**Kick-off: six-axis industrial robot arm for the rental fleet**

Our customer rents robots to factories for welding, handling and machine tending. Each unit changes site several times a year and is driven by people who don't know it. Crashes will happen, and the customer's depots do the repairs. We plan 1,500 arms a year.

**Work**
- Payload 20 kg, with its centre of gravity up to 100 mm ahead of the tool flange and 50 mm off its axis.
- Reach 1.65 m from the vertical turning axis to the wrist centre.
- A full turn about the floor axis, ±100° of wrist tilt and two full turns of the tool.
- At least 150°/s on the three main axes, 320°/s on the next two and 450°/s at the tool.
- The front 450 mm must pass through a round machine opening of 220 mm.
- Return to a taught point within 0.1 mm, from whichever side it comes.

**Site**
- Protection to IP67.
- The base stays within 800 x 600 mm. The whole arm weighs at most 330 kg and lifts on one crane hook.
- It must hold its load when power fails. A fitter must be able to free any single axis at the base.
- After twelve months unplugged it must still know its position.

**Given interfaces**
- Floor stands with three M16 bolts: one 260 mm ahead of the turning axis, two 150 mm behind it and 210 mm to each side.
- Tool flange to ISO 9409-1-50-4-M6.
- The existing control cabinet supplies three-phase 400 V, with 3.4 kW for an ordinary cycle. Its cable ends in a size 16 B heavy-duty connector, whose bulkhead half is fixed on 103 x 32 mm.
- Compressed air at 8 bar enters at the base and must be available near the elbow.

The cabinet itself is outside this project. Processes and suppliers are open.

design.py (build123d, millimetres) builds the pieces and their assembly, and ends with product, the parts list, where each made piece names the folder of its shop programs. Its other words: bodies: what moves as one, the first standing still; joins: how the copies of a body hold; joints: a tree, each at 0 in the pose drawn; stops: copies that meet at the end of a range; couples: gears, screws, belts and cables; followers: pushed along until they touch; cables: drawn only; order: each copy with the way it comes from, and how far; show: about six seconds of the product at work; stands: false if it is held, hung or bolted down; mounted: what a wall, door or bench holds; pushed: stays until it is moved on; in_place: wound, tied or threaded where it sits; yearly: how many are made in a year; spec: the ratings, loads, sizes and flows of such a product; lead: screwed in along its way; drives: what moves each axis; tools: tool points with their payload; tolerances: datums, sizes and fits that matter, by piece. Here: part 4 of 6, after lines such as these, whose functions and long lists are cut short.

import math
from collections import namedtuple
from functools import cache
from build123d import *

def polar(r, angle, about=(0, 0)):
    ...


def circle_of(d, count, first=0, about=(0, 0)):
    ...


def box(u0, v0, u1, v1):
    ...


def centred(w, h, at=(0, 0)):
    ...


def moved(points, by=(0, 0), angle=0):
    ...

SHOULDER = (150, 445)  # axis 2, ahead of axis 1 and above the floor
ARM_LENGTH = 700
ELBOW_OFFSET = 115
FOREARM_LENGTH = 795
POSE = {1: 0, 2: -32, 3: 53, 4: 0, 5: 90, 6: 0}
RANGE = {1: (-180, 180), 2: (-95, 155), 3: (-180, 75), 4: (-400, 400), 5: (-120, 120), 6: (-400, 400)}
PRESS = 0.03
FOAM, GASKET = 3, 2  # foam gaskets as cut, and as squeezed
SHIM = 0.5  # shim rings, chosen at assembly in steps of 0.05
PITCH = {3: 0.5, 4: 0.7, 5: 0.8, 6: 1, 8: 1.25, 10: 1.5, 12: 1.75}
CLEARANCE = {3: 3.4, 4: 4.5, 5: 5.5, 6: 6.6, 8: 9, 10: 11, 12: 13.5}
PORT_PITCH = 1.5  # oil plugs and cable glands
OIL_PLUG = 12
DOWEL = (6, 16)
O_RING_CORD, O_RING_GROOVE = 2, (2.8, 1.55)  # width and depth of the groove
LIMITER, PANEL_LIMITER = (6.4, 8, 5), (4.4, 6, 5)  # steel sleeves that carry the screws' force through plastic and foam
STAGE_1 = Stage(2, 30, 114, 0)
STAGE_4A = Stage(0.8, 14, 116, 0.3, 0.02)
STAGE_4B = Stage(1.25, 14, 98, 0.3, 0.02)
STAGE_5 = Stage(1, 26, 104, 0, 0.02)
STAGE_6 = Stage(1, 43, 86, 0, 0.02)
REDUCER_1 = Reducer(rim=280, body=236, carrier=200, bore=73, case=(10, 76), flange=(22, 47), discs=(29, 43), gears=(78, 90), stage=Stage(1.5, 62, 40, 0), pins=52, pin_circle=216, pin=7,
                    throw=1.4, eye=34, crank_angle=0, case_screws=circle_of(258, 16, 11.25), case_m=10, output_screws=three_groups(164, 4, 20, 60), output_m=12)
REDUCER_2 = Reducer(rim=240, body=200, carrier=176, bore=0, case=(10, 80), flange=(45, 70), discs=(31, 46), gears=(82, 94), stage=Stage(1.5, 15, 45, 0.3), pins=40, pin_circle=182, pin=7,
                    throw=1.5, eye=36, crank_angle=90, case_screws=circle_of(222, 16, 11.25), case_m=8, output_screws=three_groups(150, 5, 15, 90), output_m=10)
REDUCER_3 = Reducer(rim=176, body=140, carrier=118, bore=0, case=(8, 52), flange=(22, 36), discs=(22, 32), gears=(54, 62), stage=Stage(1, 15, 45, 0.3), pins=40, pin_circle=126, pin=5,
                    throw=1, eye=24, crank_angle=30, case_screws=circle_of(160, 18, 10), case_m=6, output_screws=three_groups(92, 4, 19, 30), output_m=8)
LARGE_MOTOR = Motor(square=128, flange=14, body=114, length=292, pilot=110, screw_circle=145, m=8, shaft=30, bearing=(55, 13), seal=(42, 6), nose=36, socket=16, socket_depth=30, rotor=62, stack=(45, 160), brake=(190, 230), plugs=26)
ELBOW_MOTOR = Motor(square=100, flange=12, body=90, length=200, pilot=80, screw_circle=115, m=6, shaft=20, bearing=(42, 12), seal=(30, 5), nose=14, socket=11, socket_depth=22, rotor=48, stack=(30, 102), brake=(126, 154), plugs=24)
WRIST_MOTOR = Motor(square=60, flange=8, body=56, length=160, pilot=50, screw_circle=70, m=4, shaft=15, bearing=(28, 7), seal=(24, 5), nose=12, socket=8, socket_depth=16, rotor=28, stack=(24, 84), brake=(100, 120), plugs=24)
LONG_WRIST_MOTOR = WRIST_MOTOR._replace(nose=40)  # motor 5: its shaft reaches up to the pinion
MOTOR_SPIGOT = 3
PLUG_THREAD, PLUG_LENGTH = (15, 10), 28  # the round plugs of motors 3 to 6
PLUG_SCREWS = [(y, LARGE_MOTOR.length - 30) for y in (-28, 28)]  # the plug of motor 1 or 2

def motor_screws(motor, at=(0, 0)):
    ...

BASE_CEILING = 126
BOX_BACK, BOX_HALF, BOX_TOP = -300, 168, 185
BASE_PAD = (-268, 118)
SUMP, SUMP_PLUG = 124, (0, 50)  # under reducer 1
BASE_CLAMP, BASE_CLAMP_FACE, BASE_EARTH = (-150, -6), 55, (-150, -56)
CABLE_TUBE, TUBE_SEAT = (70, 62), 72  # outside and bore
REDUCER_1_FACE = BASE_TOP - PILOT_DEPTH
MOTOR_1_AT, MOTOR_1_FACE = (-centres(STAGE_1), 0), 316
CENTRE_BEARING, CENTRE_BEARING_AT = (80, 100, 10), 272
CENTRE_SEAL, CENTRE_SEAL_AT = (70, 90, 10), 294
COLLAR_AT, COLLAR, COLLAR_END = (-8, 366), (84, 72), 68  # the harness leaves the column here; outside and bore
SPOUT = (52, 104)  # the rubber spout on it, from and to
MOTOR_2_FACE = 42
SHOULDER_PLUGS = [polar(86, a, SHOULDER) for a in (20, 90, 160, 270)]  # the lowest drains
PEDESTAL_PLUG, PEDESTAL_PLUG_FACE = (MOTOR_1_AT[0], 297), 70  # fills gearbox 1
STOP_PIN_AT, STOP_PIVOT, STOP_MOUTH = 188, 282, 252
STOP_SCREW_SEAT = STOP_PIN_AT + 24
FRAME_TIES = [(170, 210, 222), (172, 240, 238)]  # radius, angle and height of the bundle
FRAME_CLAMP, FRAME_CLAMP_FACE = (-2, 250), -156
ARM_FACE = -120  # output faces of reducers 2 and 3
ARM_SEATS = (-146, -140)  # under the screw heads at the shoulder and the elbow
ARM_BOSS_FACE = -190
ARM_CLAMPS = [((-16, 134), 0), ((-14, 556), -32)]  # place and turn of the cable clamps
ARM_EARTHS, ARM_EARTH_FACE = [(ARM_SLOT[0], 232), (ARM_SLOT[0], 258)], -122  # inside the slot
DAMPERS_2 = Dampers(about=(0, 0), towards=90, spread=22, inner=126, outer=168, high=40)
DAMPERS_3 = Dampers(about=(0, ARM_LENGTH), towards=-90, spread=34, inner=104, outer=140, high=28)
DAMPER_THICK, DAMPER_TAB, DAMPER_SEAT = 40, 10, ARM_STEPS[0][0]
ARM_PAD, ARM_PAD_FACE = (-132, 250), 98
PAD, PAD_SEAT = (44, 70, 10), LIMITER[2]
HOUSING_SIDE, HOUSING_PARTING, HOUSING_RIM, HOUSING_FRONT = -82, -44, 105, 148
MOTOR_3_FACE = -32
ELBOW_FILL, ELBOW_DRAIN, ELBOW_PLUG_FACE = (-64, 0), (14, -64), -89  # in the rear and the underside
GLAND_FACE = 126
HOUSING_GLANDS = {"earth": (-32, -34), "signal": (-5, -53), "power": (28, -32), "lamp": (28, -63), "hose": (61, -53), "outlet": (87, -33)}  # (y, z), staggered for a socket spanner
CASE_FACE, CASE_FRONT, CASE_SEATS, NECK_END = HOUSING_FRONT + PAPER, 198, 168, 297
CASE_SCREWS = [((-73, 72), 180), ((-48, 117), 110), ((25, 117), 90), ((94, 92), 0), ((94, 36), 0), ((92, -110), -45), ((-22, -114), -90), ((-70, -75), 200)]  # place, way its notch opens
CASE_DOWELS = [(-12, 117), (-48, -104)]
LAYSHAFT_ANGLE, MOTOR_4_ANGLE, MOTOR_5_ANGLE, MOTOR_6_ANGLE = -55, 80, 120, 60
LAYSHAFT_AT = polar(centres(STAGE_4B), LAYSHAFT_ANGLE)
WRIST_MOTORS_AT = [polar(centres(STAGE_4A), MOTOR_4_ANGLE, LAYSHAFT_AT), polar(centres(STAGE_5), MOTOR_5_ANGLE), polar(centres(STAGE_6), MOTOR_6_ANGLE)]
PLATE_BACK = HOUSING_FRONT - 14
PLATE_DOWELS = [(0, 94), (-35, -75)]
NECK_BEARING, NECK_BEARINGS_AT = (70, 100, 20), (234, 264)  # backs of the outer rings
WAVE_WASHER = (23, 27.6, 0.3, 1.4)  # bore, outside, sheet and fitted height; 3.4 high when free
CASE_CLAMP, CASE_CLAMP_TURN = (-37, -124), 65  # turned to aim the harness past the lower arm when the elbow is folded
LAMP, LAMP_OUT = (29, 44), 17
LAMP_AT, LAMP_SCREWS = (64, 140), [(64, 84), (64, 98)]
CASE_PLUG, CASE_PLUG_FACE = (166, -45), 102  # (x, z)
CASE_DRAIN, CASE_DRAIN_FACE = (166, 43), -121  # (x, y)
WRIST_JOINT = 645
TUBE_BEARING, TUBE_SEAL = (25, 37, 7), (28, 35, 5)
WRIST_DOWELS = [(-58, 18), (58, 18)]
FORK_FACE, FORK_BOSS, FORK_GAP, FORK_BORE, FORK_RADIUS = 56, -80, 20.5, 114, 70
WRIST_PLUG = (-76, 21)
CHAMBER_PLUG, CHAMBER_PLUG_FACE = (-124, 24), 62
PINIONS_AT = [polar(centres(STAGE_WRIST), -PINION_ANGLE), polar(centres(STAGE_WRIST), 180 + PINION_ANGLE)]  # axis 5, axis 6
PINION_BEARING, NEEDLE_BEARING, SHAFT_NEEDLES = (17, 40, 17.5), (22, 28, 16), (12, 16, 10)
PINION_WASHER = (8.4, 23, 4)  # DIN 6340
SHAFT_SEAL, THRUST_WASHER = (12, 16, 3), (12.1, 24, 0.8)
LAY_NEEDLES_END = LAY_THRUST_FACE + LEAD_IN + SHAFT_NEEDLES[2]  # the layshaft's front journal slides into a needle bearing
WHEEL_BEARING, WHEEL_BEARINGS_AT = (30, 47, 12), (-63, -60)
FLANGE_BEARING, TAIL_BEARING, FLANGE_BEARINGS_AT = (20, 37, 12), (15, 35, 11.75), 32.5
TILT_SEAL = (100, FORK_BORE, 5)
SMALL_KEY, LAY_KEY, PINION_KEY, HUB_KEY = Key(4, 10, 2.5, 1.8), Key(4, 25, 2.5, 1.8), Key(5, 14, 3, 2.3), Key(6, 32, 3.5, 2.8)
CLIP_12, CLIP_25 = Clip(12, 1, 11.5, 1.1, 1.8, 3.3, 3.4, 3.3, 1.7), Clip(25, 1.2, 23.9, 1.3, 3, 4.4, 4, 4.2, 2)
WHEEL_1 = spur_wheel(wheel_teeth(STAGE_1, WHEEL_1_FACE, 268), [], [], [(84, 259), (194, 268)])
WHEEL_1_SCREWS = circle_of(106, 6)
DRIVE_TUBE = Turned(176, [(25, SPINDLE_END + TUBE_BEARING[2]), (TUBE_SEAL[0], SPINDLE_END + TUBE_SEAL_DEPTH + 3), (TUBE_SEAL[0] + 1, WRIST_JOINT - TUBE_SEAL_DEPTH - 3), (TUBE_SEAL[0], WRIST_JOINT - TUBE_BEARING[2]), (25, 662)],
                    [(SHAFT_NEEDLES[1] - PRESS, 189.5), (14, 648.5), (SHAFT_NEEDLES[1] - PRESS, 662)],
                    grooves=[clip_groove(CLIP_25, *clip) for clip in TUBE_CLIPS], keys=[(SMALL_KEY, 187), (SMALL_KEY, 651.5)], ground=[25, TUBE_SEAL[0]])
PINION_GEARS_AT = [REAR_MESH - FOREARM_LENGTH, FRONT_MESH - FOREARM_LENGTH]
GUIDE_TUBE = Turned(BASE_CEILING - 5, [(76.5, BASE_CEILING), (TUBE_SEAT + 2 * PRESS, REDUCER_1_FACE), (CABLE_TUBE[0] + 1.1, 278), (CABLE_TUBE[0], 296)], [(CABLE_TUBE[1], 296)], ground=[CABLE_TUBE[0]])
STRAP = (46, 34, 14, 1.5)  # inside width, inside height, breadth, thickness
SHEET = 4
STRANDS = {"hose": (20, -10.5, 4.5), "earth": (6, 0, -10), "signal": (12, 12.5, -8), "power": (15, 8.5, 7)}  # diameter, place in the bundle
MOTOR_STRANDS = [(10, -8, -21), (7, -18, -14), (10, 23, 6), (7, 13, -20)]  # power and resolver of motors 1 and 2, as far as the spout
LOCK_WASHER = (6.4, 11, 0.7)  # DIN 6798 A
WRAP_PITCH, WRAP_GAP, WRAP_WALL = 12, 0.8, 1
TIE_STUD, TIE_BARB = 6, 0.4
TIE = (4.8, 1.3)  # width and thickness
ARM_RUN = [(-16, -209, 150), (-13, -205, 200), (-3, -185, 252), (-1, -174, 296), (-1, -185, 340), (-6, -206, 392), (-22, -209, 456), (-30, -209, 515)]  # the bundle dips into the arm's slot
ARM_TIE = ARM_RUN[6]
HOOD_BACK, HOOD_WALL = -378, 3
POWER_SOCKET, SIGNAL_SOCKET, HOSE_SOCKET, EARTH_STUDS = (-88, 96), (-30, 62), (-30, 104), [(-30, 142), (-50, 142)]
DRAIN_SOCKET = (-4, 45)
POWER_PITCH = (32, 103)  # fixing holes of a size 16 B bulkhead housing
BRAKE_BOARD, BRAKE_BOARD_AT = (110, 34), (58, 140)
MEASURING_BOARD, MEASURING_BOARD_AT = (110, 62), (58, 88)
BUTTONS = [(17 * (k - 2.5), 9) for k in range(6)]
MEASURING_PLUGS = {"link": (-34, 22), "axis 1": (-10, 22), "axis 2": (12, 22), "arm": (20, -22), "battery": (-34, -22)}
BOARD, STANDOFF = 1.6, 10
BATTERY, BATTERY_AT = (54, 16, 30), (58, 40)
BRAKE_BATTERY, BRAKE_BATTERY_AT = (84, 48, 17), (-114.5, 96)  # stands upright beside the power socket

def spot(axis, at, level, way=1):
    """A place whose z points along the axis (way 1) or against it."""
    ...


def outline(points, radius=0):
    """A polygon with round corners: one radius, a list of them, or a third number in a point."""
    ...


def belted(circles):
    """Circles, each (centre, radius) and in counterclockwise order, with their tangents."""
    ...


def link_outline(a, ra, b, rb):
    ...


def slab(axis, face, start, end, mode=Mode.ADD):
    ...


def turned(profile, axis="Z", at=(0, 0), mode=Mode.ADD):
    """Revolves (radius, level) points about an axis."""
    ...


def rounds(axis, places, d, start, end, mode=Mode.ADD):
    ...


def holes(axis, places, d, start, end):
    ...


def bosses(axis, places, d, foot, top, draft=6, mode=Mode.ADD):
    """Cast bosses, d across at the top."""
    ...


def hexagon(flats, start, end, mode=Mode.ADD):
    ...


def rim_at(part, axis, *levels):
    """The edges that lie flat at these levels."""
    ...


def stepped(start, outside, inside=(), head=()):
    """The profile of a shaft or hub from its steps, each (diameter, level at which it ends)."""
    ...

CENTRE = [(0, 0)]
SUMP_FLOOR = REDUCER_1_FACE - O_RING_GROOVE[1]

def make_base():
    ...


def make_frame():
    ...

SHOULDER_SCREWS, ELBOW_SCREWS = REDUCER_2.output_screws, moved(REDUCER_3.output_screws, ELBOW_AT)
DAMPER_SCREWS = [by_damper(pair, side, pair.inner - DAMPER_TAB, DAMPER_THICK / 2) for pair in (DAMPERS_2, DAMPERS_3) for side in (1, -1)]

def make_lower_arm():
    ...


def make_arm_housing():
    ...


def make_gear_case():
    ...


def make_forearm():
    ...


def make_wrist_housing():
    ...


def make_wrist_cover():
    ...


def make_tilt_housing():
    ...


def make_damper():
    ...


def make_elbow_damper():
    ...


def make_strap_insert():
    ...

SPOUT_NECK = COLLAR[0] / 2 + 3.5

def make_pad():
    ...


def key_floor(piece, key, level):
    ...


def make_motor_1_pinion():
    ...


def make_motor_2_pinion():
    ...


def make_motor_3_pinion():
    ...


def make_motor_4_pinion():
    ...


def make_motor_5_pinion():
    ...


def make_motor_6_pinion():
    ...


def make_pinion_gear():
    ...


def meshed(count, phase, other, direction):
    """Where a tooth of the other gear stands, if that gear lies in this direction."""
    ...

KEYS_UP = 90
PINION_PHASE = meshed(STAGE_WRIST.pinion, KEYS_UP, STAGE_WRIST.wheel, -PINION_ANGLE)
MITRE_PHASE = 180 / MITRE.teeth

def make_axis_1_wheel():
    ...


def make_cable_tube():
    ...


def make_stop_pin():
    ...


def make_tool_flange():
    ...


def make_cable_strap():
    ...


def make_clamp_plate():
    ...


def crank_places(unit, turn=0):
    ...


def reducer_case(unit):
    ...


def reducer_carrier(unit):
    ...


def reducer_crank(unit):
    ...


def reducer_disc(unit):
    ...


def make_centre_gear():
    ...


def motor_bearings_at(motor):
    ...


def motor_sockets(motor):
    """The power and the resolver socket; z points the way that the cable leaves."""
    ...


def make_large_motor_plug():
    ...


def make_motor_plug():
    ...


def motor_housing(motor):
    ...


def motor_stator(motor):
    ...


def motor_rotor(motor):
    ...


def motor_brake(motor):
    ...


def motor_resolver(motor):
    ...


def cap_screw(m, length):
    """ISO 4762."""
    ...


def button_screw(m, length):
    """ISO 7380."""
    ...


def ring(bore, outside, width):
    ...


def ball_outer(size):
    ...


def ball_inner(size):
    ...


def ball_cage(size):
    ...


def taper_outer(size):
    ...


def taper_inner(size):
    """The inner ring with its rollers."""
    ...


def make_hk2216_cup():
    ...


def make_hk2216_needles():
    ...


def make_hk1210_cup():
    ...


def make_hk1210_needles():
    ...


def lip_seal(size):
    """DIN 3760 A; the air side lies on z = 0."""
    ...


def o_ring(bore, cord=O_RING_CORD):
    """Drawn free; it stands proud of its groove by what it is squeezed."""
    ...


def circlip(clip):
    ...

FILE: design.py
def make_wave_washer():
    bore, outside, sheet, high = WAVE_WASHER
    wave = (high - sheet) / 2
    rims = [Edge.make_spline([(*polar(d / 2, a), wave + polar(wave, 3 * a)[0]) for a in range(0, 360, 10)], periodic=True) for d in (bore, outside)]
    with BuildPart() as washer:
        extrude(Face.make_surface_from_curves(*rims), amount=sheet, dir=(0, 0, 1))
    return washer.part


def parallel_key(key):
    with BuildPart() as part:
        with BuildSketch():
            SlotOverall(key.length, key.width)
        extrude(amount=key.width)
    return part.part


def make_dowel():
    with BuildPart() as dowel:
        turned(stepped(0, [DOWEL]))
    return dowel.part


def make_end_cap():
    with BuildPart() as cap:
        turned(stepped(0, [(TAIL_BEARING[1], 7)], [(0, 1.5), (TAIL_BEARING[1] - 4, 7)]))
    return cap.part


def make_oil_plug():
    with BuildPart() as plug:
        turned(stepped(-8, [(OIL_PLUG, 0), (17, 4)]))
        hexagon(6, -2, 4, Mode.SUBTRACT)
    return plug.part


def make_drain_fitting():
    with BuildPart() as fitting:
        turned(stepped(-8, [(OIL_PLUG, 0), (14, 18)], [(6, 18)]))
        hexagon(17, 0, 6)
        holes("Z", CENTRE, 6, 0, 6)
    return fitting.part


def make_spout_clip():
    middle = (SPOUT[0] + COLLAR_END) / 2
    with BuildPart() as clip:
        turned(box(SPOUT_NECK - 0.2, middle - 4.5, SPOUT_NECK + 0.5, middle + 4.5), "Y")
        slab("X", outline(centred(11, 10, (middle, -SPOUT_NECK - 4.8)), 3), -9, 9)
        rounds("X", [(middle, -SPOUT_NECK - 5.5)], 7, 9, 15)
    return clip.part


def make_lock_washer():
    with BuildPart() as washer:
        add(ring(*LOCK_WASHER))
        with PolarLocations(LOCK_WASHER[1] / 2, 12):
            Box(2.4, 0.5, 2, mode=Mode.SUBTRACT)
    return washer.part


def bulkhead(thread, bore=0):
    """A round connector, cable gland or coupling with a seal under its hexagon; its thread points to -z."""
    with BuildPart() as body:
        turned(stepped(-18, [(thread - 3, -11), (thread, 0), (thread + 1, 26)]))
        hexagon(thread + 3, 0, 6)
        hexagon(thread + 2, 14, 22)
        if bore:
            holes("Z", CENTRE, bore, -18, 26)
    return body.part


def lock_nut(thread):
    with BuildPart() as nut:
        hexagon(thread + 5, 0, 5)
        holes("Z", CENTRE, thread, 0, 5)
    return nut.part


def make_power_socket():
    with BuildPart() as socket:
        slab("Z", outline(centred(44, 114), 4), 0, 5)
        slab("Z", outline(centred(43, 92), 5), 5, 24)
        slab("Z", outline(centred(36, 85), 3), 10, 24, Mode.SUBTRACT)
        slab("Z", outline(centred(34, 82), 3), -22, 0)
        rounds("Z", [(x, 9 * k - 31.5) for x in (-9, 0, 9) for k in range(8)], 2.5, 10, 20)
        holes("Z", centred(*POWER_PITCH), CLEARANCE[4], 0, 5)
    return socket.part


def make_standoff():
    with BuildPart() as standoff:
        hexagon(5.5, 0, STANDOFF)
        rounds("Z", CENTRE, 3, -SHEET - 1, 0)
        holes("Z", CENTRE, 3, STANDOFF - 7, STANDOFF)
    return standoff.part


BUTTON_THREAD = (STANDOFF, STANDOFF + 8)  # M6 x 0.75


def make_brake_button():
    with BuildPart() as button:
        slab("Z", outline(centred(7, 13)), 0, STANDOFF)
        turned(stepped(STANDOFF, [(6, BUTTON_THREAD[1]), (3, BUTTON_THREAD[1] + 4)]))
    return button.part


def make_button_nut():
    with BuildPart() as nut:
        hexagon(10, 0, 4)
        holes("Z", CENTRE, 6, 0, 4)
    return nut.part


def make_button_boot():
    with BuildPart() as boot:
        turned([(0, 4), (4.5, 4), (4.2, 9.4, 2), (0, 9.4)])
        holes("Z", CENTRE, 6.6, 4, 8.2)
    return boot.part


def make_earth_nut():
    """ISO 7040 M6."""
    with BuildPart() as nut:
        slab("Z", outline(circle_of(10 / math.cos(math.pi / 6), 6)), 0, 5.2)
        bosses("Z", CENTRE, 8, 5.2, 7, 21)
        holes("Z", CENTRE, 6, 0, 7)
    return nut.part


def make_cable_bush():
    bore, outer = CABLE_TUBE[1] / 2 - 2, (CABLE_TUBE[1] + 3 * PRESS) / 2
    with BuildPart() as bush:
        turned([(bore, 2, 1.8), (outer + 3, 2), (outer + 3, 0), (outer, 0), (outer, -9), (outer - 0.5, -10), (bore, -10, 1)])
    return bush.part


def battery_pack(size):
    long, high, wide = size
    with BuildPart() as battery:
        slab("Y", outline(box(-long / 2, 0, long / 2, high), 3), -wide / 2, wide / 2)
        fillet(rim_at(battery, "Y", -wide / 2, wide / 2), 1.5)
    return battery.part


def make_earth_lug():
    with BuildPart() as lug:
        slab("Z", link_outline((0, 0), 6, (10, 0), 4), 0, 1)
        rounds("Z", [(10, 0)], 7, 1, 14)
        holes("Z", CENTRE, 6.4, 0, 1)
    return lug.part


def make_lamp_body():
    with BuildPart() as body:
        turned(stepped(-14, [(12, 0), LAMP]))
    return body.part


def make_lamp_bezel():
    with BuildPart() as bezel:
        turned([(0, 0), (LAMP[0] / 2, 0), (LAMP[0] / 2 - 1, 6, 3), (0, 6)])
    return bezel.part


def make_lamp_lens():
    with BuildPart() as lens:
        turned([(0, 0), (10, 0), (9, 12, 8), (0, 12)])
    return lens.part


@cache
def arm_run():
    return Edge.make_spline([Vector(*at) for at in ARM_RUN], [Vector(0, 0, 1), Vector(0.1, 0, 1)], parameters=[z for _, _, z in ARM_RUN], scale=False)


def bundle_section(at, towards, outward=(0, -1, 0)):
    """A section through the harness: y runs along it, and z points away from what it lies on."""
    along = Vector(*towards).normalized()
    side = along.cross(Vector(*outward))
    return Location(Plane(at, side, side.cross(along)))


def along_arm(share):
    return bundle_section(arm_run() @ share, arm_run() % share)


def make_spiral_wrap():
    """A band wound round the hose, from clamp to clamp of the lower arm."""
    d, side, out = STRANDS["hose"]
    bore, length = d / 2 + 0.2, arm_run().length

    def on_band(turn, r, ahead):
        x, z = polar(r, 360 * turn, (side, out))
        return (along_arm((turn * WRAP_PITCH + ahead) / length) * Pos(x, 0, z)).position

    section, turns, faces = box(bore, 0, bore + WRAP_WALL, WRAP_PITCH - WRAP_GAP), int(length / WRAP_PITCH) - 1, []
    for turn in range(turns):
        rails = [Edge.make_spline([on_band(turn + k / 12, *corner) for k in range(13)], parameters=list(range(13))) for corner in section]
        faces += [Face.make_surface_from_curves(a, b) for a, b in zip(rails, rails[1:] + rails[:1])]
    ends = [Face.make_surface_from_curves(*(Edge.make_line(on_band(turn, *section[a]), on_band(turn, *section[b])) for a, b in ((0, 1), (3, 2)))) for turn in (0, turns)]
    with BuildPart() as wrap:
        add(Solid(Shell(faces + ends)).fix())
    return wrap.part


def cable_tie(axis, at, start, collar, end):
    """A tie round the bundle, with a split, barbed stud that snaps through a hole."""
    hoop = lambda gap: belted([((side, out), d / 2 + gap) for d, side, out in STRANDS.values()])
    (d, side, out), gap = STRANDS["signal"], WRAP_WALL + 0.22
    with BuildPart() as tie:
        slab("Y", hoop(gap + TIE[1]), -TIE[0] / 2, TIE[0] / 2)
        slab("Y", outline(centred(3, 7, (side + d / 2 + 3, out + 3)), 1), -3.5, 3.5)
        rounds(axis, [at], TIE_STUD - 0.1, start, end)
        rounds(axis, [at], TIE_STUD + 3, collar + 1.5, collar)
        turned([(0, end), (TIE_STUD / 2 + TIE_BARB, end), (TIE_STUD / 2 - 1, end - 3), (0, end - 3)], axis, at)
        slab(axis, outline(centred(2 * TIE_STUD, 2, at)), collar - 0.5, end - 3, Mode.SUBTRACT)
        slab("Y", hoop(gap), -4, 4, Mode.SUBTRACT)
    return tie.part


def make_frame_cable_tie():
    return cable_tie("X", (0, 0), -19.5, -24.2, -33.8)


def make_arm_cable_tie():
    return cable_tie("Z", (0, 0), -13, -22.9, -32.1)

# ======== Where the pieces lie ========

BASE = Location()
FRAME = Rot(0, 0, POSE[1])
LOWER = FRAME * Pos(SHOULDER[0], 0, SHOULDER[1]) * Rot(0, POSE[2], 0)
ELBOW = LOWER * Pos(0, 0, ARM_LENGTH) * Rot(0, POSE[3], 0)
UPPER = ELBOW * Pos(0, 0, ELBOW_OFFSET)
FORE = UPPER * Rot(POSE[4], 0, 0)
WRIST = FORE * Pos(FOREARM_LENGTH, 0, 0)
TILT = WRIST * Rot(0, POSE[5], 0)
FLIP = Rot(180, 0, 0)


def on(link, axis, places, level, way=1):
    return [link * spot(axis, at, level, way) for at in places]


def up(level, turn=0):
    return Pos(0, 0, level) * Rot(0, 0, turn)


def down(level):
    return Pos(0, 0, level) * FLIP


def lengthwise(link, at=(0, 0), turn=0):
    """The place of a shaft that runs along its link's x."""
    return link * spot("X", at, 0) * Rot(0, 0, turn)


def key_place(place, piece, index=0):
    key, level = piece.keys[index]
    return place * Location(Plane((key_floor(piece, key, level), 0, level), (0, 0, 1), (1, 0, 0)))


def clip_places(place, clips):
    return [place * (up(face) if way > 0 else down(face)) for face, way in clips]


Inside = namedtuple("Inside", "case carrier cranks discs input")

def reducer_places(unit, case, turn):
    """The parts of a reducer whose carrier is turned so far in its case, and the angle of a tooth of its input gear."""
    carrier, crank = case * Rot(0, 0, turn), unit.crank_angle - unit.pins * turn
    discs = [carrier * Pos(*polar(unit.throw, crank + half), level) * Rot(0, 0, unit.crank_angle + half) for level, half in zip(unit.discs, (0, 180))]
    tooth = turn + meshed(unit.stage.wheel, crank, unit.stage.pinion, unit.crank_angle + 180)
    return Inside(case, carrier, [carrier * Pos(*at) * Rot(0, 0, crank) for at in crank_places(unit)], discs, tooth)


GEARBOX_1 = reducer_places(REDUCER_1, FRAME * up(REDUCER_1_FACE), -POSE[1])
GEARBOX_2 = reducer_places(REDUCER_2, FRAME * spot("Y", SHOULDER, ARM_FACE), POSE[2])
GEARBOX_3 = reducer_places(REDUCER_3, ELBOW * spot("Y", (0, 0), ARM_FACE), -POSE[3])
CENTRE_GEAR = FRAME * Rot(0, 0, GEARBOX_1.input)
LAY_PHASE = meshed(STAGE_4B.wheel, POSE[4], STAGE_4B.pinion, LAYSHAFT_ANGLE)
NECK_LINE, FORE_LINE = lengthwise(UPPER), lengthwise(FORE)
LAY_LINE = lengthwise(UPPER, LAYSHAFT_AT, LAY_PHASE)
DRIVE_LINE = lengthwise(FORE, turn=KEYS_UP)
PINION_LINES = [lengthwise(WRIST, at, turn) for at, turn in zip(PINIONS_AT, (PINION_PHASE, 180 - PINION_PHASE))]
FORK_LINE = WRIST * spot("Y", (0, 0), 0)
CROSS_LINE = TILT * spot("Y", (0, 0), 0) * Rot(0, 0, MITRE_PHASE)
FLANGE_LINE = lengthwise(TILT, turn=POSE[6])
MOTOR_SEATS = [FRAME * spot("Z", MOTOR_1_AT, MOTOR_1_FACE), FRAME * spot("Y", SHOULDER, MOTOR_2_FACE), ELBOW * spot("Y", (0, 0), MOTOR_3_FACE), *on(UPPER, "X", WRIST_MOTORS_AT, PLATE_BACK, -1)]
MOTORS = [seat * Rot(0, 0, turn) for seat, turn in zip(MOTOR_SEATS, (90, 180, 0, 0, 0, 0))]
MOTOR_SIZES = [LARGE_MOTOR, LARGE_MOTOR, ELBOW_MOTOR, WRIST_MOTOR, WRIST_MOTOR, WRIST_MOTOR]
PINION_TEETH = [-meshed(STAGE_1.wheel, GEARBOX_1.input, STAGE_1.pinion, 180), -GEARBOX_2.input, -GEARBOX_3.input, meshed(STAGE_4A.wheel, LAY_PHASE, STAGE_4A.pinion, MOTOR_4_ANGLE),
                meshed(STAGE_5.wheel, KEYS_UP, STAGE_5.pinion, MOTOR_5_ANGLE), meshed(STAGE_6.wheel, KEYS_UP, STAGE_6.pinion, MOTOR_6_ANGLE)]
PINIONS = [seat * FLIP * Rot(0, 0, turn) for seat, turn in zip(MOTOR_SEATS, PINION_TEETH)]
MOTOR_SCREWS = [on(place, "Z", motor_screws(size), size.flange) for place, size in zip(MOTORS, MOTOR_SIZES)]
MOTOR_SEALS = [place * up(O_RING_GROOVE[1] - O_RING_CORD / 2) for place in MOTORS]
MOTOR_LIP_SEALS = [place * down(size.seal[1] - MOTOR_SPIGOT) for place, size in zip(MOTORS, MOTOR_SIZES)]
MOTOR_BEARINGS = [[place * up(z) for z in motor_bearings_at(size)] for place, size in zip(MOTORS, MOTOR_SIZES)]
MOTOR_PLUGS = [[place * socket for socket in motor_sockets(size)] for place, size in zip(MOTORS, MOTOR_SIZES)]
DAMPERS = [place * Rot(0, 0, -pair.towards - side * pair.spread) for place, pair, side in zip(on(LOWER, "Y", DAMPER_SCREWS, DAMPER_SEAT), (DAMPERS_2, DAMPERS_2, DAMPERS_3, DAMPERS_3), (1, -1) * 2)]
PINION_ENDS = [line * down(x) for line, x in zip(PINION_LINES, PINION_GEARS_AT)]
WHEEL_BEARINGS = [FORK_LINE * down(WHEEL_BEARINGS_AT[0]), FORK_LINE * up(WHEEL_BEARINGS_AT[1])]
PADS = [spot("Z", BASE_PAD, BOX_TOP + 2), LOWER * spot("X", ARM_PAD, ARM_PAD_FACE)]
CLAMPS = [FRAME * spot("Y", FRAME_CLAMP, FRAME_CLAMP_FACE, -1) * Rot(0, 0, 90), *(LOWER * spot("Y", at, ARM_BOSS_FACE, -1) * Rot(0, 0, turn) for at, turn in ARM_CLAMPS),
          UPPER * spot("X", CASE_CLAMP, CASE_FRONT + 2) * Rot(0, 0, CASE_CLAMP_TURN)]
LAMP_FOOT = UPPER * Pos(CASE_FRONT + 2 + LAMP_OUT, *LAMP_AT)
STRAPS = [*(clamp * up(SHEET) for clamp in CLAMPS), spot("Z", BASE_CLAMP, BASE_CLAMP_FACE, -1) * Rot(0, 0, 90)]
SQUEEZED = up((GASKET - FOAM) / 2)
PANEL_BACK = HOOD_BACK + HOOD_WALL + GASKET
PANEL_FRONT = PANEL_BACK + SHEET
BRAKE_BOARD_PLACE = spot("X", BRAKE_BOARD_AT, PANEL_FRONT + STANDOFF + BOARD, -1) * Rot(0, 0, 180)
BOOTS = on(BRAKE_BOARD_PLACE, "Z", BUTTONS, BOARD + STANDOFF + SHEET)
MEASURING_BOARD_PLACE = spot("X", MEASURING_BOARD_AT, PANEL_FRONT + STANDOFF)
BATTERY_PLACE = spot("X", BATTERY_AT, PANEL_FRONT)
BRAKE_BATTERY_PLACE = spot("X", BRAKE_BATTERY_AT, PANEL_FRONT) * Rot(0, 0, 90)
ENTRIES = {name: ELBOW * spot("X", at, GLAND_FACE) for name, at in HOUSING_GLANDS.items()}
EARTH_LUGS = [*(stud * Rot(0, 0, 90) for stud in on(BASE, "X", EARTH_STUDS, PANEL_FRONT)), ENTRIES["earth"] * Rot(0, 0, -90), spot("Z", BASE_EARTH, BASE_CLAMP_FACE, -1) * Rot(0, 0, 180),
              *(stud * Rot(0, 0, turn) for stud, turn in zip(on(LOWER, "Y", ARM_EARTHS, ARM_EARTH_FACE, -1), (-90, 90)))]
LOCK_WASHERS = [lug * up(1) for lug in EARTH_LUGS[2:]]
EARTH_SCREWS = [lug * up(1) for lug in EARTH_LUGS[:2]] + [washer * up(LOCK_WASHER[2]) for washer in LOCK_WASHERS]
OIL_PLUGS = [FRAME * spot("Y", PEDESTAL_PLUG, PEDESTAL_PLUG_FACE), *on(FRAME, "Y", SHOULDER_PLUGS, MOTOR_2_FACE), ELBOW * spot("X", ELBOW_FILL, ELBOW_PLUG_FACE, -1), ELBOW * spot("Z", ELBOW_DRAIN, ELBOW_PLUG_FACE, -1),
             UPPER * spot("Y", CASE_PLUG, CASE_PLUG_FACE), UPPER * spot("Z", CASE_DRAIN, CASE_DRAIN_FACE, -1), WRIST * spot("Y", WRIST_PLUG, FORK_FACE), WRIST * spot("Y", CHAMBER_PLUG, CHAMBER_PLUG_FACE)]


# ======== The harness ========

def point(place, *at):
    return [round(v, 3) for v in (place * Pos(*at)).position]


def way(place, *towards):
    return [round(v, 9) for v in ((place * Pos(*towards)).position - place.position).normalized()]


def laid(body, link, corners, radius):
    """Points and directions along straight runs with round bends."""
    corners = [Vector(*c) for c in corners]
    stations = [(corners[0], corners[1] - corners[0])]
    for before, here, after in zip(corners, corners[1:], corners[2:]):
        a, b = (here - before).normalized(), (after - here).normalized()
        half = math.radians(a.get_angle(b)) / 2
        stations += [(here - a * (radius * math.tan(half)), a), (here + (b - a).normalized() * (radius / math.cos(half) - radius), a + b), (here + b * (radius * math.tan(half)), b)]
    stations.append((corners[-1], corners[-1] - corners[-2]))
    return [[body, point(link, *at), way(link, *towards)] for at, towards in stations]


def station(body, link, *section):
    return body, link * bundle_section(*section)


def in_clamp(body, clamp, turn=0, along=(-9, 9)):
    return [(body, clamp * Rot(0, 0, turn) * Pos(0, y, SHEET + STRAP[1] / 2)) for y in along]


def strand(stations, side, out):
    return [[body, point(place, side, 0, out), way(place, 0, 1, 0)] for body, place in stations]


RISER = [station("base", BASE, (-170, 0, 46), (1, 0, 0), (0, 1, 0)), station("base", BASE, (-74, 0, 46), (1, 0, 0), (0, 1, 0)), station("base", BASE, (-22, 0, 68), (1, 0, 1), (0, 1, 0)),
         station("base", BASE, (0, 0, 120), (0, 0, 1), (0, 1, 0)), station("frame", FRAME, (0, 0, 296), (0, 0, 1), (0, 1, 0)),
         station("frame", FRAME, (-4, 21, 346), (-0.1, 1, 1), (0, 1, -1)), *(station("frame", FRAME, (COLLAR_AT[0], y, COLLAR_AT[1]), (0, 1, 0), (0, 0, -1)) for y in (COLLAR_END + 4, SPOUT[1]))]
ROUND_DISH = [station("frame", FRAME, (-24, 162, 340), (-0.35, 0.6, -0.7), (0.4, -0.3, -0.7)), station("frame", FRAME, (-64, 176, 276), (-0.6, -0.25, -0.75), (0.6, 0.5, -0.4)),
              station("frame", FRAME, (-128, 124, 220), (-0.6, -0.75, -0.35), (-0.5, 0.8, -0.3)), station("frame", FRAME, (-172, 0, 206), (0, -1, 0), (-1, 0, 0)),
              *(station("frame", FRAME, (*polar(r, angle), z), (*polar(1, angle + 90), 0), (*polar(1, angle), 0)) for r, angle, z in FRAME_TIES)]
SHOULDER_LOOP = [station("frame", FRAME, (88, -186, 276), (0.85, -0.2, 0.5)), station("frame", FRAME, (150, -222, 378), (0.05, -0.2, 1)),
                 station("lower arm", LOWER, (-14, -218, 60), (-0.05, 0.2, 1))]
ALONG_ARM = [("lower arm", LOWER * along_arm(k / 16)) for k in range(17)]
# The elbow loop is 520 long; the stretched arm takes up 470 of it. The shoulder loop is 400 long, and 380 is needed.
ELBOW_LOOP = [station("lower arm", LOWER, (46, -228, 614), (0.78, -0.42, 0.45)), station("arm housing", ELBOW, (160, -250, 122), (0.92, 0.15, 0.36), (0.05, -1, 0.1)),
              station("arm housing", ELBOW, (232, -180, 78), (0.15, 0.65, -0.75), (1, -0.3, 0))]
TO_ARM = [*RISER, *ROUND_DISH, *in_clamp("frame", CLAMPS[0], 180), *SHOULDER_LOOP, *in_clamp("lower arm", CLAMPS[1])]
FROM_ARM = [*in_clamp("lower arm", CLAMPS[2]), *ELBOW_LOOP, *in_clamp("arm housing", CLAMPS[3], 180, (-9, 0))]
TIES = [place for _, place in ROUND_DISH[4:]]
INSERTS = [in_clamp("", clamp, turn, [0])[0][1] for clamp, turn in zip(CLAMPS, (180, 0, 0, 180))]
BASE_INSERT = RISER[0][1] * Pos(0, BASE_CLAMP[0] - RISER[0][1].position.X, 0)
SPOUT_PLACE = RISER[-1][1] * Pos(0, -SPOUT[1], 0)
ARM_TIE_PLACE = LOWER * bundle_section(ARM_TIE, (ARM_RUN[7][0] - ARM_RUN[5][0], 0, ARM_RUN[7][2] - ARM_RUN[5][2]))


def from_panel(at, x):
    return [["base", [x, *at], [1, 0, 0]]]


def barrel(lug):
    return point(lug, 10, 0, 14)


def main_run(name, start, finish, *last_bend, stations=(*TO_ARM, *ALONG_ARM, *FROM_ARM)):
    d, side, out = STRANDS[name]
    ends = [barrel(EARTH_LUGS[2])] if name == "earth" else [point(ENTRIES[name], 0, 0, z) for z in ((26,) if name == "hose" else (26, -18))]
    bend = [["arm housing", point(ELBOW, *at), way(ELBOW, *towards)] for at, towards in last_bend]
    return {"d": d, "finish": finish, "through": [*start, *strand(stations, side, out), *bend, *(["arm housing", end, way(ELBOW, -1, 0, 0)] for end in ends)]}


def earth_runs():
    """From the panel to the lower arm, and on from there to the arm housing."""
    (d, side, out), green = STRANDS["earth"], "#8fbf4a plastic"
    ends = [["lower arm", barrel(lug), way(LOWER, 0, sense, 0)] for lug, sense in zip(EARTH_LUGS[4:], (1, -1))]
    return [{"d": d, "finish": green, "through": [["base", barrel(EARTH_LUGS[0]), [1, 0, 0]], *strand(TO_ARM + ALONG_ARM[:2], side, out), ends[0]]},
            main_run("earth", ends[1:], green, ((182, -16, -39), (-0.85, -0.3, -0.45)), stations=ALONG_ARM[7:] + FROM_ARM)]


def air_loop(radius=24):
    """The hose from the coupling to the outlet beside it, in one wide loop inside the arm housing."""
    a, b = (Vector(GLAND_FACE - 18, *HOUSING_GLANDS[name]) for name in ("hose", "outlet"))
    back, over = Vector(-1, 0, 0), (b - a).normalized()
    middle = (a + b) / 2 + back * 38
    stations = (a, back), (middle - over * radius, back), (middle + back * radius, over), (middle + over * radius, -back), (b, -back)
    return {"d": 8, "finish": "#e8561c plastic", "through": [["arm housing", point(ELBOW, *at), way(ELBOW, *towards)] for at, towards in stations]}


def outlet(axis, which, link):
    """A motor's cable outlet, in its link."""
    return tuple((link.inverse() * MOTOR_PLUGS[axis - 1][which] * Pos(0, 0, PLUG_LENGTH)).position)


def frame_motor_run(axis, which, start):
    (d, *place), (x, y, z) = MOTOR_STRANDS[2 * axis - 2 + which], outlet(axis, which, FRAME)
    if axis == 1:
        bends = [((-52 - 16 * which, 172, 440), (-0.45, 0.2, 0.8)), ((x + 26, y + 62, z - 42), (-0.45, -0.4, 0.8)), ((x, y, z), (0, -1, 0))]
    else:
        bends = [((-6 + 4 * which, 176, 388), (0.4, 1, 0.35)), ((x - 48, y - 55, z - 14), (0, 1, 0.35)), ((x, y, z), (1, 0, 0))]
    return {"d": d, "finish": "#e4e1da plastic", "through": [*start, *strand(RISER, *place), *(["frame", point(FRAME, *at), way(FRAME, *towards)] for at, towards in bends)]}


def arm_motor_run(axis, which):
    x, y, z = outlet(axis, which, ELBOW)
    entry_y, entry_z = polar(6, 90 * axis + 45, HOUSING_GLANDS[("power", "signal")[which]])
    start = (GLAND_FACE - 18, entry_y, entry_z)
    if axis == 3:
        corners = [start, (x + 4, entry_y + 4, entry_z), (x, y - 40, z), (x, y, z)]
    else:
        column, lane = 115 - 7.5 * axis, 58 + 7 * axis
        corners = [start, (column, entry_y, entry_z), (column, lane, 30 + 30 * which), (column, lane, z), (x - 22, lane, z)]
        if axis == 4:
            corners[2:] = [(column, 84, 30 + 30 * which), (column - 20, 102, z), (x - 22, 102, z)]
        corners += [(x - 22, y, z), (x, y, z)]
    return {"d": 6 - which, "finish": "black rubber", "through": laid("arm housing", ELBOW, corners, 20)}


def panel_jumper(a, x_a, b, x_b, d, reach):
    return {"d": d, "finish": "grey plastic", "through": laid("base", BASE, [(x_a, *a), (reach, *a), (reach, *b), (x_b, *b)], 3.4 * d)}


POWER_BACK, SIGNAL_BACK, BOARD_FRONT = PANEL_BACK + 22, PANEL_BACK + 18, PANEL_FRONT + STANDOFF + BOARD
BOARD_PLUGS = dict(zip(MEASURING_PLUGS, moved(MEASURING_PLUGS.values(), MEASURING_BOARD_AT)))
LAMP_X, LAMP_ENTRY = CASE_FRONT + 2 + LAMP_OUT, HOUSING_GLANDS["lamp"]
LAMP_LEAD = [(LAMP_X, LAMP_AT[0], ELBOW_OFFSET + LAMP_AT[1] - 14), (LAMP_X, LAMP_AT[0], 205), (LAMP_X - 6, 96, 140), (LAMP_X - 6, 100, -86), (LAMP_X - 16, LAMP_ENTRY[0], -82), (GLAND_FACE + 40, *LAMP_ENTRY),
             (GLAND_FACE - 34, *LAMP_ENTRY), (GLAND_FACE - 34, *HOUSING_GLANDS["power"]), (GLAND_FACE - 18, *HOUSING_GLANDS["power"])]
DRAIN_HOSE = [(*SUMP_PLUG, BASE_CEILING - 18), (*SUMP_PLUG, 34), (-235, SUMP_PLUG[1], 34), (-310, *DRAIN_SOCKET), (SIGNAL_BACK, *DRAIN_SOCKET)]
BOND_ENDS = barrel(EARTH_LUGS[1]), barrel(EARTH_LUGS[3])
BASE_BOND = [BOND_ENDS[0], (-290, *BOND_ENDS[0][1:]), (-200, BASE_EARTH[1], 19), (*BOND_ENDS[1][:2], 19), BOND_ENDS[1]]


def ratio(stage):
    return stage.wheel / stage.pinion


def reduction(unit):
    return 1 + unit.pins * ratio(unit.stage)


def copies(name, first, last=0):
    return [f"{name}-{k}" for k in (range(first, last + 1) if last else range(1, first + 1))]


def made(folder, material, finish):
    return {"folder": folder, "material": material, "finish": finish}


def bought(name, material, finish, grams, threads=(), **more):
    return {"bought": name, "material": material, "finish": finish, "grams": grams, **({"threads": list(threads)} if threads else {}), **more}


def tapped(places, d, start, end, male=False):
    return [{"male": male, "d": d, "pitch": PITCH[d], "from": [*at, start], "to": [*at, end]} for at in places]


def fine_thread(d, start, end, male=True, pitch=PORT_PITCH):
    return [{"male": male, "d": d, "pitch": pitch, "from": [0, 0, start], "to": [0, 0, end]}]


def socket_threads(motor):
    if motor == LARGE_MOTOR:
        return [{"male": False, "d": 4, "pitch": PITCH[4], "from": [motor.body / 2, *at], "to": [motor.body / 2 - 7, *at]} for at in PLUG_SCREWS]
    return [{"male": True, "d": PLUG_THREAD[0], "pitch": 1, "from": point(socket, 0, 0, 0), "to": point(socket, 0, 0, PLUG_THREAD[1])} for socket in motor_sockets(motor)]


def pilots(*features, size="H8"):
    """Pilots that are held to a close size, each (axis, place, diameter, level)."""
    return {"general": "ISO 2768-mK", "features": [{"at": point(spot(axis, at, level), d / 2, 0, 0), "size": size} for axis, at, d, level in features]}


def hinge(name, parent, place, child=None, **more):
    return {"name": name, "type": "hinge", "on": parent, "moves": child or name, "at": [round(v, 6) for v in place.position], "axis": way(place, 0, 0, 1), **more}


def summed(name, parent, place, *axes):
    bodies = [parent, *(f"{name} with axis {n}" for n in axes), name]
    return [hinge(child, carrier, place) for carrier, child in zip(bodies, bodies[1:])]


def main_axis(number, parent, child, place):
    return hinge(f"axis {number}", parent, place, child, range=[end - POSE[number] for end in RANGE[number]])


def geared(follows, drive, factor, follower, driver, **more):
    return {"follows": follows, "drive": drive, "ratio": factor, "between": [follower, driver], **more}


def reducer_joints(n, unit, places, carrier_body):
    cranks = [hinge(f"crank {n}.{k + 1}", carrier_body, place * up(unit.discs[1])) for k, place in enumerate(places.cranks)]
    return cranks + [hinge(f"disc {n}.{k + 1}", f"crank {n}.1", places.cranks[0] * Pos(side * unit.throw, 0, unit.discs[k] + 4)) for k, side in enumerate((1, -1))]


def reducer_couples(n, reducer, sense, mate, **more):
    """sense: 1 if the carrier turns with the joint, -1 if the case does."""
    cranks = [geared(f"crank {n}.{k}", f"axis {n}", -sense * reducer.pins, f"Reducer {n} crank-{k}", mate, **more) for k in (1, 2, 3)]
    return cranks + [geared(f"disc {n}.{k}", f"crank {n}.1", -1, f"Reducer {n} disc-{k}", f"Reducer {n} crank-1", unit=True) for k in (1, 2)]


def put(link, towards, travel, *names):
    """One step: the copies come in from this direction of the link."""
    return {"put": [name for item in names for name in ([item] if isinstance(item, str) else item)], "from": way(link, *towards), "travel": travel}


def led(names, *moves):
    """One step in several moves, each (link, direction, length), from the place outward."""
    return {"put": names, "path": [[length * v for v in way(link, *towards)] for link, towards, length in moves]}


def each(link, towards, travel, *names):
    """Several steps from the same direction."""
    return [put(link, towards, travel, item) for item in names]


def rings(name, k=1):
    return [f"{name} outer ring-{k}", f"{name} inner ring-{k}"]


def ball_bearing(name, k=1):
    return [*rings(name, k), f"{name} balls-{k}"]


def needles(name, k=1):
    return [f"{name} cup-{k}", f"{name} needles-{k}"]


def reducer_parts(n):
    return [f"Reducer {n} case-1", f"Reducer {n} carrier-1", f"Reducer {n} O-ring-1", *copies(f"Reducer {n} crank", 3), *copies(f"Reducer {n} disc", 2)]


def motor_steps(axis, size, k):
    """The motor's maker is sent the pinion, sets it in the bare rotor on an anvil, and builds the motor round both."""
    place = MOTORS[axis - 1]
    parts = [f"{size} motor {part}-{k}" for part in ("housing", "stator", "brake", "resolver", "O-ring", "seal")]
    parts += ball_bearing(f"{size} motor bearing", 2 * k - 1) + ball_bearing(f"{size} motor bearing", 2 * k)
    return [{"group": f"rotor {axis}", "steps": [{"put": [ROTORS[axis - 1]]}, put(place, DOWN, 60, f"Motor {axis} pinion-1")]},
            {"group": f"motor {axis}", "steps": [{"put": [*parts, f"@rotor {axis}"]}]},
            put(place, UP, 300, f"@motor {axis}"), put(place, UP, 320, copies(f"{size} motor screw", 4 * k - 3, 4 * k))]


AHEAD, BEHIND, FAR, NEAR, UP, DOWN = (1, 0, 0), (-1, 0, 0), (0, 1, 0), (0, -1, 0), (0, 0, 1), (0, 0, -1)
WHITE, IRON, LIGHT_ALLOY, GEAR_STEEL, BEARING_STEEL = "#e4e1da paint", "ductile iron", "aluminium A356", "case-hardening steel 16MnCr5", "bearing steel 100Cr6"
PLATE_STEEL = "structural steel S355"
ROTORS = ["Large motor rotor-1", "Large motor rotor-2", "Elbow motor rotor-1", "Wrist motor rotor-1", "Wrist motor long rotor-1", "Wrist motor rotor-2"]
GEARBOX_NAMES = [
    "hollow two-stage cycloidal reducer, 280 across, ratio 34.5, rated 1180 N m, peak 2940 N m, with main bearings for a tilting moment of 3920 N m",
    "two-stage cycloidal reducer, 240 across, ratio 121, rated 1600 N m, peak 4000 N m, with main bearings for a tilting moment of 4000 N m",
    "two-stage cycloidal reducer, 176 across, ratio 121, rated 600 N m, peak 1500 N m, with main bearings for a tilting moment of 2000 N m",
]
MOTOR_NAMES = [
    "AC servo motor 2.5 kW, 11 N m, peak 28 N m, 4000 rpm at most, 400 V, oil-tight at the shaft, with resolver and 24 V brake 16 N m",
    "AC servo motor 1.3 kW, 4.2 N m, peak 12 N m, 4000 rpm at most, 400 V, oil-tight at the shaft, with resolver and 24 V brake 6 N m",
    "AC servo motor 0.5 kW, 1.3 N m, peak 3.9 N m, 4500 rpm at most, 400 V, oil-tight at the shaft, with resolver and 24 V brake 2 N m, shaft end 12 or 40 long",
]

if __name__ == "__main__":
    reducer_1_crank = reducer_crank(REDUCER_1)
    reducer_1_disc = reducer_disc(REDUCER_1)
    reducer_2_crank = reducer_crank(REDUCER_2)
    reducer_2_disc = reducer_disc(REDUCER_2)
    reducer_3_crank = reducer_crank(REDUCER_3)
    reducer_3_disc = reducer_disc(REDUCER_3)
    cable_bush = make_cable_bush()
    large_motor_housing = motor_housing(LARGE_MOTOR)
    large_motor_stator = motor_stator(LARGE_MOTOR)
    large_motor_rotor = motor_rotor(LARGE_MOTOR)
    large_motor_brake = motor_brake(LARGE_MOTOR)
    large_motor_resolver = motor_resolver(LARGE_MOTOR)
    large_motor_o_ring = o_ring(LARGE_MOTOR.pilot + 1.4)
    large_motor_seal = lip_seal((LARGE_MOTOR.shaft, *LARGE_MOTOR.seal))
    large_motor_bearing_outer_ring = ball_outer((LARGE_MOTOR.shaft, *LARGE_MOTOR.bearing))
    large_motor_bearing_inner_ring = ball_inner((LARGE_MOTOR.shaft, *LARGE_MOTOR.bearing))
    large_motor_bearing_balls = ball_cage((LARGE_MOTOR.shaft, *LARGE_MOTOR.bearing))
    elbow_motor_bearing_outer_ring = ball_outer((ELBOW_MOTOR.shaft, *ELBOW_MOTOR.bearing))
    elbow_motor_bearing_inner_ring = ball_inner((ELBOW_MOTOR.shaft, *ELBOW_MOTOR.bearing))
    elbow_motor_bearing_balls = ball_cage((ELBOW_MOTOR.shaft, *ELBOW_MOTOR.bearing))
    wrist_motor_housing = motor_housing(WRIST_MOTOR)
    wrist_motor_stator = motor_stator(WRIST_MOTOR)
    wrist_motor_rotor = motor_rotor(WRIST_MOTOR)
    wrist_motor_brake = motor_brake(WRIST_MOTOR)
    wrist_motor_resolver = motor_resolver(WRIST_MOTOR)
    wrist_motor_o_ring = o_ring(WRIST_MOTOR.pilot + 1.4)
    wrist_motor_seal = lip_seal((WRIST_MOTOR.shaft, *WRIST_MOTOR.seal))
    wrist_motor_bearing_outer_ring = ball_outer((WRIST_MOTOR.shaft, *WRIST_MOTOR.bearing))
    wrist_motor_bearing_inner_ring = ball_inner((WRIST_MOTOR.shaft, *WRIST_MOTOR.bearing))
    wrist_motor_bearing_balls = ball_cage((WRIST_MOTOR.shaft, *WRIST_MOTOR.bearing))
    damper_piece = make_damper()
    elbow_damper = make_elbow_damper()
    pad_piece = make_pad()
    dowel = make_dowel()
    neck_bearing_outer_ring = taper_outer(NECK_BEARING)
    neck_bearing_inner_ring = taper_inner(NECK_BEARING)
    thrust_washer = ring(*THRUST_WASHER)
    needle_seats = DRIVE_LINE * up(DRIVE_TUBE.start), DRIVE_LINE * down(DRIVE_TUBE.outside[-1][1]), LAY_LINE * down(LAY_NEEDLES_END)
    tube_bearing_outer_ring = ball_outer(TUBE_BEARING)
    tube_bearing_inner_ring = ball_inner(TUBE_BEARING)
    tube_bearing_balls = ball_cage(TUBE_BEARING)
    tube_seal = lip_seal(TUBE_SEAL)
    tube_circlip = circlip(CLIP_25)
    shaft_needle_bearing_cup = make_hk1210_cup()
    shaft_needle_bearing_needles = make_hk1210_needles()
    shaft_seal = lip_seal(SHAFT_SEAL)
    pinion_gear = make_pinion_gear()
    pinion_key = parallel_key(PINION_KEY)
    pinion_washer = ring(*PINION_WASHER)
    shaft_circlip = circlip(CLIP_12)
    small_key = parallel_key(SMALL_KEY)
    limiter_sleeve = ring(*LIMITER)
    pinion_bearing_outer_ring = ball_outer(PINION_BEARING)
    pinion_bearing_inner_ring = ball_inner(PINION_BEARING)
    pinion_bearing_balls = ball_cage(PINION_BEARING)
    needle_bearing_cup = make_hk2216_cup()
    needle_bearing_needles = make_hk2216_needles()
    wheel_bearing_outer_ring = taper_outer(WHEEL_BEARING)
    wheel_bearing_inner_ring = taper_inner(WHEEL_BEARING)
    shim_ring = ring(37, 46.8, SHIM)
    tilt_seal = lip_seal(TILT_SEAL)
    oil_plug = make_oil_plug()
    clamp_plate = make_clamp_plate()
    cable_strap = make_cable_strap()
    frame_cable_tie = make_frame_cable_tie()
    large_motor_plug = make_large_motor_plug()
    motor_power_plug = make_motor_plug()
    motor_signal_plug = make_motor_plug()
    strap_insert = make_strap_insert()
    lock_washer = make_lock_washer()
    hose_coupling = bulkhead(25, 8)
    connector_nut = lock_nut(25)
    earth_lug = make_earth_lug()
    earth_nut = make_earth_nut()
    panel_sleeve = ring(*PANEL_LIMITER)
    standoff = make_standoff()
    brake_button = make_brake_button()
    button_nut = make_button_nut()
    button_boot = make_button_boot()
    assembly = Compound(children=[
        BASE * make_base(),  # Base-1
        FRAME * make_frame(),  # Frame-1
        LOWER * make_lower_arm(),  # Lower arm-1
        ELBOW * make_arm_housing(),  # Arm housing-1
        UPPER * make_gear_case(),  # Gear case-1
        FORE * make_forearm(),  # Forearm-1
        WRIST * make_wrist_housing(),  # Wrist housing-1
        WRIST * make_wrist_cover(),  # Wrist cover-1
        TILT * make_tilt_housing(),  # Tilt housing-1
        FLANGE_LINE * make_tool_flange(),  # Tool flange-1
        GEARBOX_1.case * reducer_case(REDUCER_1),  # Reducer 1 case-1
        GEARBOX_1.carrier * reducer_carrier(REDUCER_1),  # Reducer 1 carrier-1
        *[place * reducer_1_crank for place in GEARBOX_1.cranks],  # Reducer 1 crank
        *[place * reducer_1_disc for place in GEARBOX_1.discs],  # Reducer 1 disc
        GEARBOX_1.case * up(REDUCER_1.flange[1] + 4.4) * o_ring(REDUCER_1.body - 2 * O_RING_GROOVE[1]),  # Reducer 1 O-ring-1
        *[place * cap_screw(10, 40) for place in on(GEARBOX_1.case, "Z", REDUCER_1.case_screws, REDUCER_1.flange[0], -1)],  # Reducer 1 case screw
        *[place * cap_screw(12, 40) for place in on(BASE, "Z", REDUCER_1.output_screws, BASE_CEILING, -1)],  # Reducer 1 output screw
        GEARBOX_2.case * reducer_case(REDUCER_2),  # Reducer 2 case-1
        GEARBOX_2.carrier * reducer_carrier(REDUCER_2),  # Reducer 2 carrier-1
        *[place * reducer_2_crank for place in GEARBOX_2.cranks],  # Reducer 2 crank
        *[place * reducer_2_disc for place in GEARBOX_2.discs],  # Reducer 2 disc
        GEARBOX_2.case * up(REDUCER_2.flange[1] + 4.4) * o_ring(REDUCER_2.body - 2 * O_RING_GROOVE[1]),  # Reducer 2 O-ring-1
        *[place * cap_screw(8, 40) for place in on(GEARBOX_2.case, "Z", REDUCER_2.case_screws, REDUCER_2.flange[0], -1)],  # Reducer 2 case screw
        *[place * cap_screw(10, 45) for place in on(LOWER, "Y", SHOULDER_SCREWS, ARM_SEATS[0], -1)],  # Reducer 2 output screw
        GEARBOX_3.case * reducer_case(REDUCER_3),  # Reducer 3 case-1
        GEARBOX_3.carrier * reducer_carrier(REDUCER_3),  # Reducer 3 carrier-1
        *[place * reducer_3_crank for place in GEARBOX_3.cranks],  # Reducer 3 crank
        *[place * reducer_3_disc for place in GEARBOX_3.discs],  # Reducer 3 disc
        GEARBOX_3.case * up(REDUCER_3.flange[1] + 4.4) * o_ring(REDUCER_3.body - 2 * O_RING_GROOVE[1]),  # Reducer 3 O-ring-1
        *[place * cap_screw(6, 25) for place in on(GEARBOX_3.case, "Z", REDUCER_3.case_screws, REDUCER_3.flange[0], -1)],  # Reducer 3 case screw
        *[place * cap_screw(8, 35) for place in on(LOWER, "Y", ELBOW_SCREWS, ARM_SEATS[1], -1)],  # Reducer 3 output screw
        CENTRE_GEAR * up(REDUCER_1_FACE) * make_centre_gear(),  # Centre gear-1
        CENTRE_GEAR * make_axis_1_wheel(),  # Axis 1 wheel-1
        *[place * cap_screw(6, 16) for place in on(CENTRE_GEAR, "Z", WHEEL_1_SCREWS, WHEEL_1.inside[0][1])],  # Axis 1 wheel screw
        FRAME * up(CENTRE_BEARING_AT) * ball_outer(CENTRE_BEARING),  # Centre bearing outer ring-1
        FRAME * up(CENTRE_BEARING_AT) * ball_inner(CENTRE_BEARING),  # Centre bearing inner ring-1
        FRAME * up(CENTRE_BEARING_AT) * ball_cage(CENTRE_BEARING),  # Centre bearing balls-1
        FRAME * down(CENTRE_SEAL_AT) * lip_seal(CENTRE_SEAL),  # Centre seal-1
        BASE * make_cable_tube(),  # Cable tube-1
        *[place * cable_bush for place in (down(GUIDE_TUBE.start), up(GUIDE_TUBE.inside[0][1]))],  # Cable bush
        up((SUMP_FLOOR + REDUCER_1_FACE) / 2) * o_ring(SUMP - 2 * O_RING_CORD),  # Sump O-ring-1
        FRAME * Pos(STOP_PIN_AT, 0, STOP_PIVOT) * make_stop_pin(),  # Stop pin-1
        FRAME * spot("X", (0, STOP_PIVOT), STOP_SCREW_SEAT) * cap_screw(10, 50),  # Stop pin screw-1
        *[place * large_motor_housing for place in MOTORS[0:2]],  # Large motor housing
        *[place * large_motor_stator for place in MOTORS[0:2]],  # Large motor stator
        *[place * large_motor_rotor for place in MOTORS[0:2]],  # Large motor rotor
        *[place * large_motor_brake for place in MOTORS[0:2]],  # Large motor brake
        *[place * large_motor_resolver for place in MOTORS[0:2]],  # Large motor resolver
        *[place * large_motor_o_ring for place in MOTOR_SEALS[0:2]],  # Large motor O-ring
        *[place * large_motor_seal for place in MOTOR_LIP_SEALS[0:2]],  # Large motor seal
        *[place * large_motor_bearing_outer_ring for place in sum(MOTOR_BEARINGS[0:2], [])],  # Large motor bearing outer ring
        *[place * large_motor_bearing_inner_ring for place in sum(MOTOR_BEARINGS[0:2], [])],  # Large motor bearing inner ring
        *[place * large_motor_bearing_balls for place in sum(MOTOR_BEARINGS[0:2], [])],  # Large motor bearing balls
        *[place * cap_screw(8, 25) for place in sum(MOTOR_SCREWS[0:2], [])],  # Large motor screw

        MOTORS[2] * motor_housing(ELBOW_MOTOR),  # Elbow motor housing-1
        MOTORS[2] * motor_stator(ELBOW_MOTOR),  # Elbow motor stator-1
        MOTORS[2] * motor_rotor(ELBOW_MOTOR),  # Elbow motor rotor-1
        MOTORS[2] * motor_brake(ELBOW_MOTOR),  # Elbow motor brake-1
        MOTORS[2] * motor_resolver(ELBOW_MOTOR),  # Elbow motor resolver-1
        MOTOR_SEALS[2] * o_ring(ELBOW_MOTOR.pilot + 1.4),  # Elbow motor O-ring-1
        MOTOR_LIP_SEALS[2] * lip_seal((ELBOW_MOTOR.shaft, *ELBOW_MOTOR.seal)),  # Elbow motor seal-1
        *[place * elbow_motor_bearing_outer_ring for place in MOTOR_BEARINGS[2]],  # Elbow motor bearing outer ring
        *[place * elbow_motor_bearing_inner_ring for place in MOTOR_BEARINGS[2]],  # Elbow motor bearing inner ring
        *[place * elbow_motor_bearing_balls for place in MOTOR_BEARINGS[2]],  # Elbow motor bearing balls
        *[place * cap_screw(6, 25) for place in MOTOR_SCREWS[2]],  # Elbow motor screw
        *[place * wrist_motor_housing for place in MOTORS[3:6]],  # Wrist motor housing
        *[place * wrist_motor_stator for place in MOTORS[3:6]],  # Wrist motor stator
        *[place * wrist_motor_rotor for place in MOTORS[3::2]],  # Wrist motor rotor
        MOTORS[4] * motor_rotor(LONG_WRIST_MOTOR),  # Wrist motor long rotor-1
        *[place * wrist_motor_brake for place in MOTORS[3:6]],  # Wrist motor brake
        *[place * wrist_motor_resolver for place in MOTORS[3:6]],  # Wrist motor resolver
        *[place * wrist_motor_o_ring for place in MOTOR_SEALS[3:6]],  # Wrist motor O-ring
        *[place * wrist_motor_seal for place in MOTOR_LIP_SEALS[3:6]],  # Wrist motor seal
        *[place * wrist_motor_bearing_outer_ring for place in sum(MOTOR_BEARINGS[3:6], [])],  # Wrist motor bearing outer ring
        *[place * wrist_motor_bearing_inner_ring for place in sum(MOTOR_BEARINGS[3:6], [])],  # Wrist motor bearing inner ring
        *[place * wrist_motor_bearing_balls for place in sum(MOTOR_BEARINGS[3:6], [])],  # Wrist motor bearing balls
        *[place * cap_screw(4, 16) for place in sum(MOTOR_SCREWS[3:6], [])],  # Wrist motor screw
        *[place * large_motor_plug for place in MOTORS[0:2]],  # Large motor plug
        *[place * button_screw(4, 10) for place in (hole for motor in MOTORS[0:2] for hole in on(motor, "X", PLUG_SCREWS, LARGE_MOTOR.body / 2 + 5))],  # Motor plug screw
        *[place * motor_power_plug for place, _ in MOTOR_PLUGS[2:]],  # Motor power plug
        *[place * motor_signal_plug for _, place in MOTOR_PLUGS[2:]],  # Motor signal plug
        PINIONS[0] * make_motor_1_pinion(),  # Motor 1 pinion-1
        PINIONS[1] * make_motor_2_pinion(),  # Motor 2 pinion-1
        PINIONS[2] * make_motor_3_pinion(),  # Motor 3 pinion-1
        PINIONS[3] * make_motor_4_pinion(),  # Motor 4 pinion-1
        PINIONS[4] * make_motor_5_pinion(),  # Motor 5 pinion-1
        PINIONS[5] * make_motor_6_pinion(),  # Motor 6 pinion-1
        *[place * damper_piece for place in DAMPERS[:2]],  # Damper
        *[place * elbow_damper for place in DAMPERS[2:]],  # Elbow damper
        *[place * button_screw(6, 12) for place in (block * up(PAD_SEAT) for block in DAMPERS)],  # Damper screw
        *[place * pad_piece for place in PADS],  # Pad
        *[place * button_screw(6, 12) for place in (pad * up(PAD_SEAT) for pad in PADS)],  # Pad screw
        *[place * cap_screw(8, 35) for place in on(UPPER, "X", [at for at, _ in CASE_SCREWS], CASE_SEATS)],  # Gear case screw
        *[place * dowel for place in on(UPPER, "X", CASE_DOWELS + PLATE_DOWELS, HOUSING_FRONT - DOWEL[1] / 2) + on(FORE, "X", WRIST_DOWELS, WRIST_JOINT - DOWEL[1] / 2)],  # Dowel
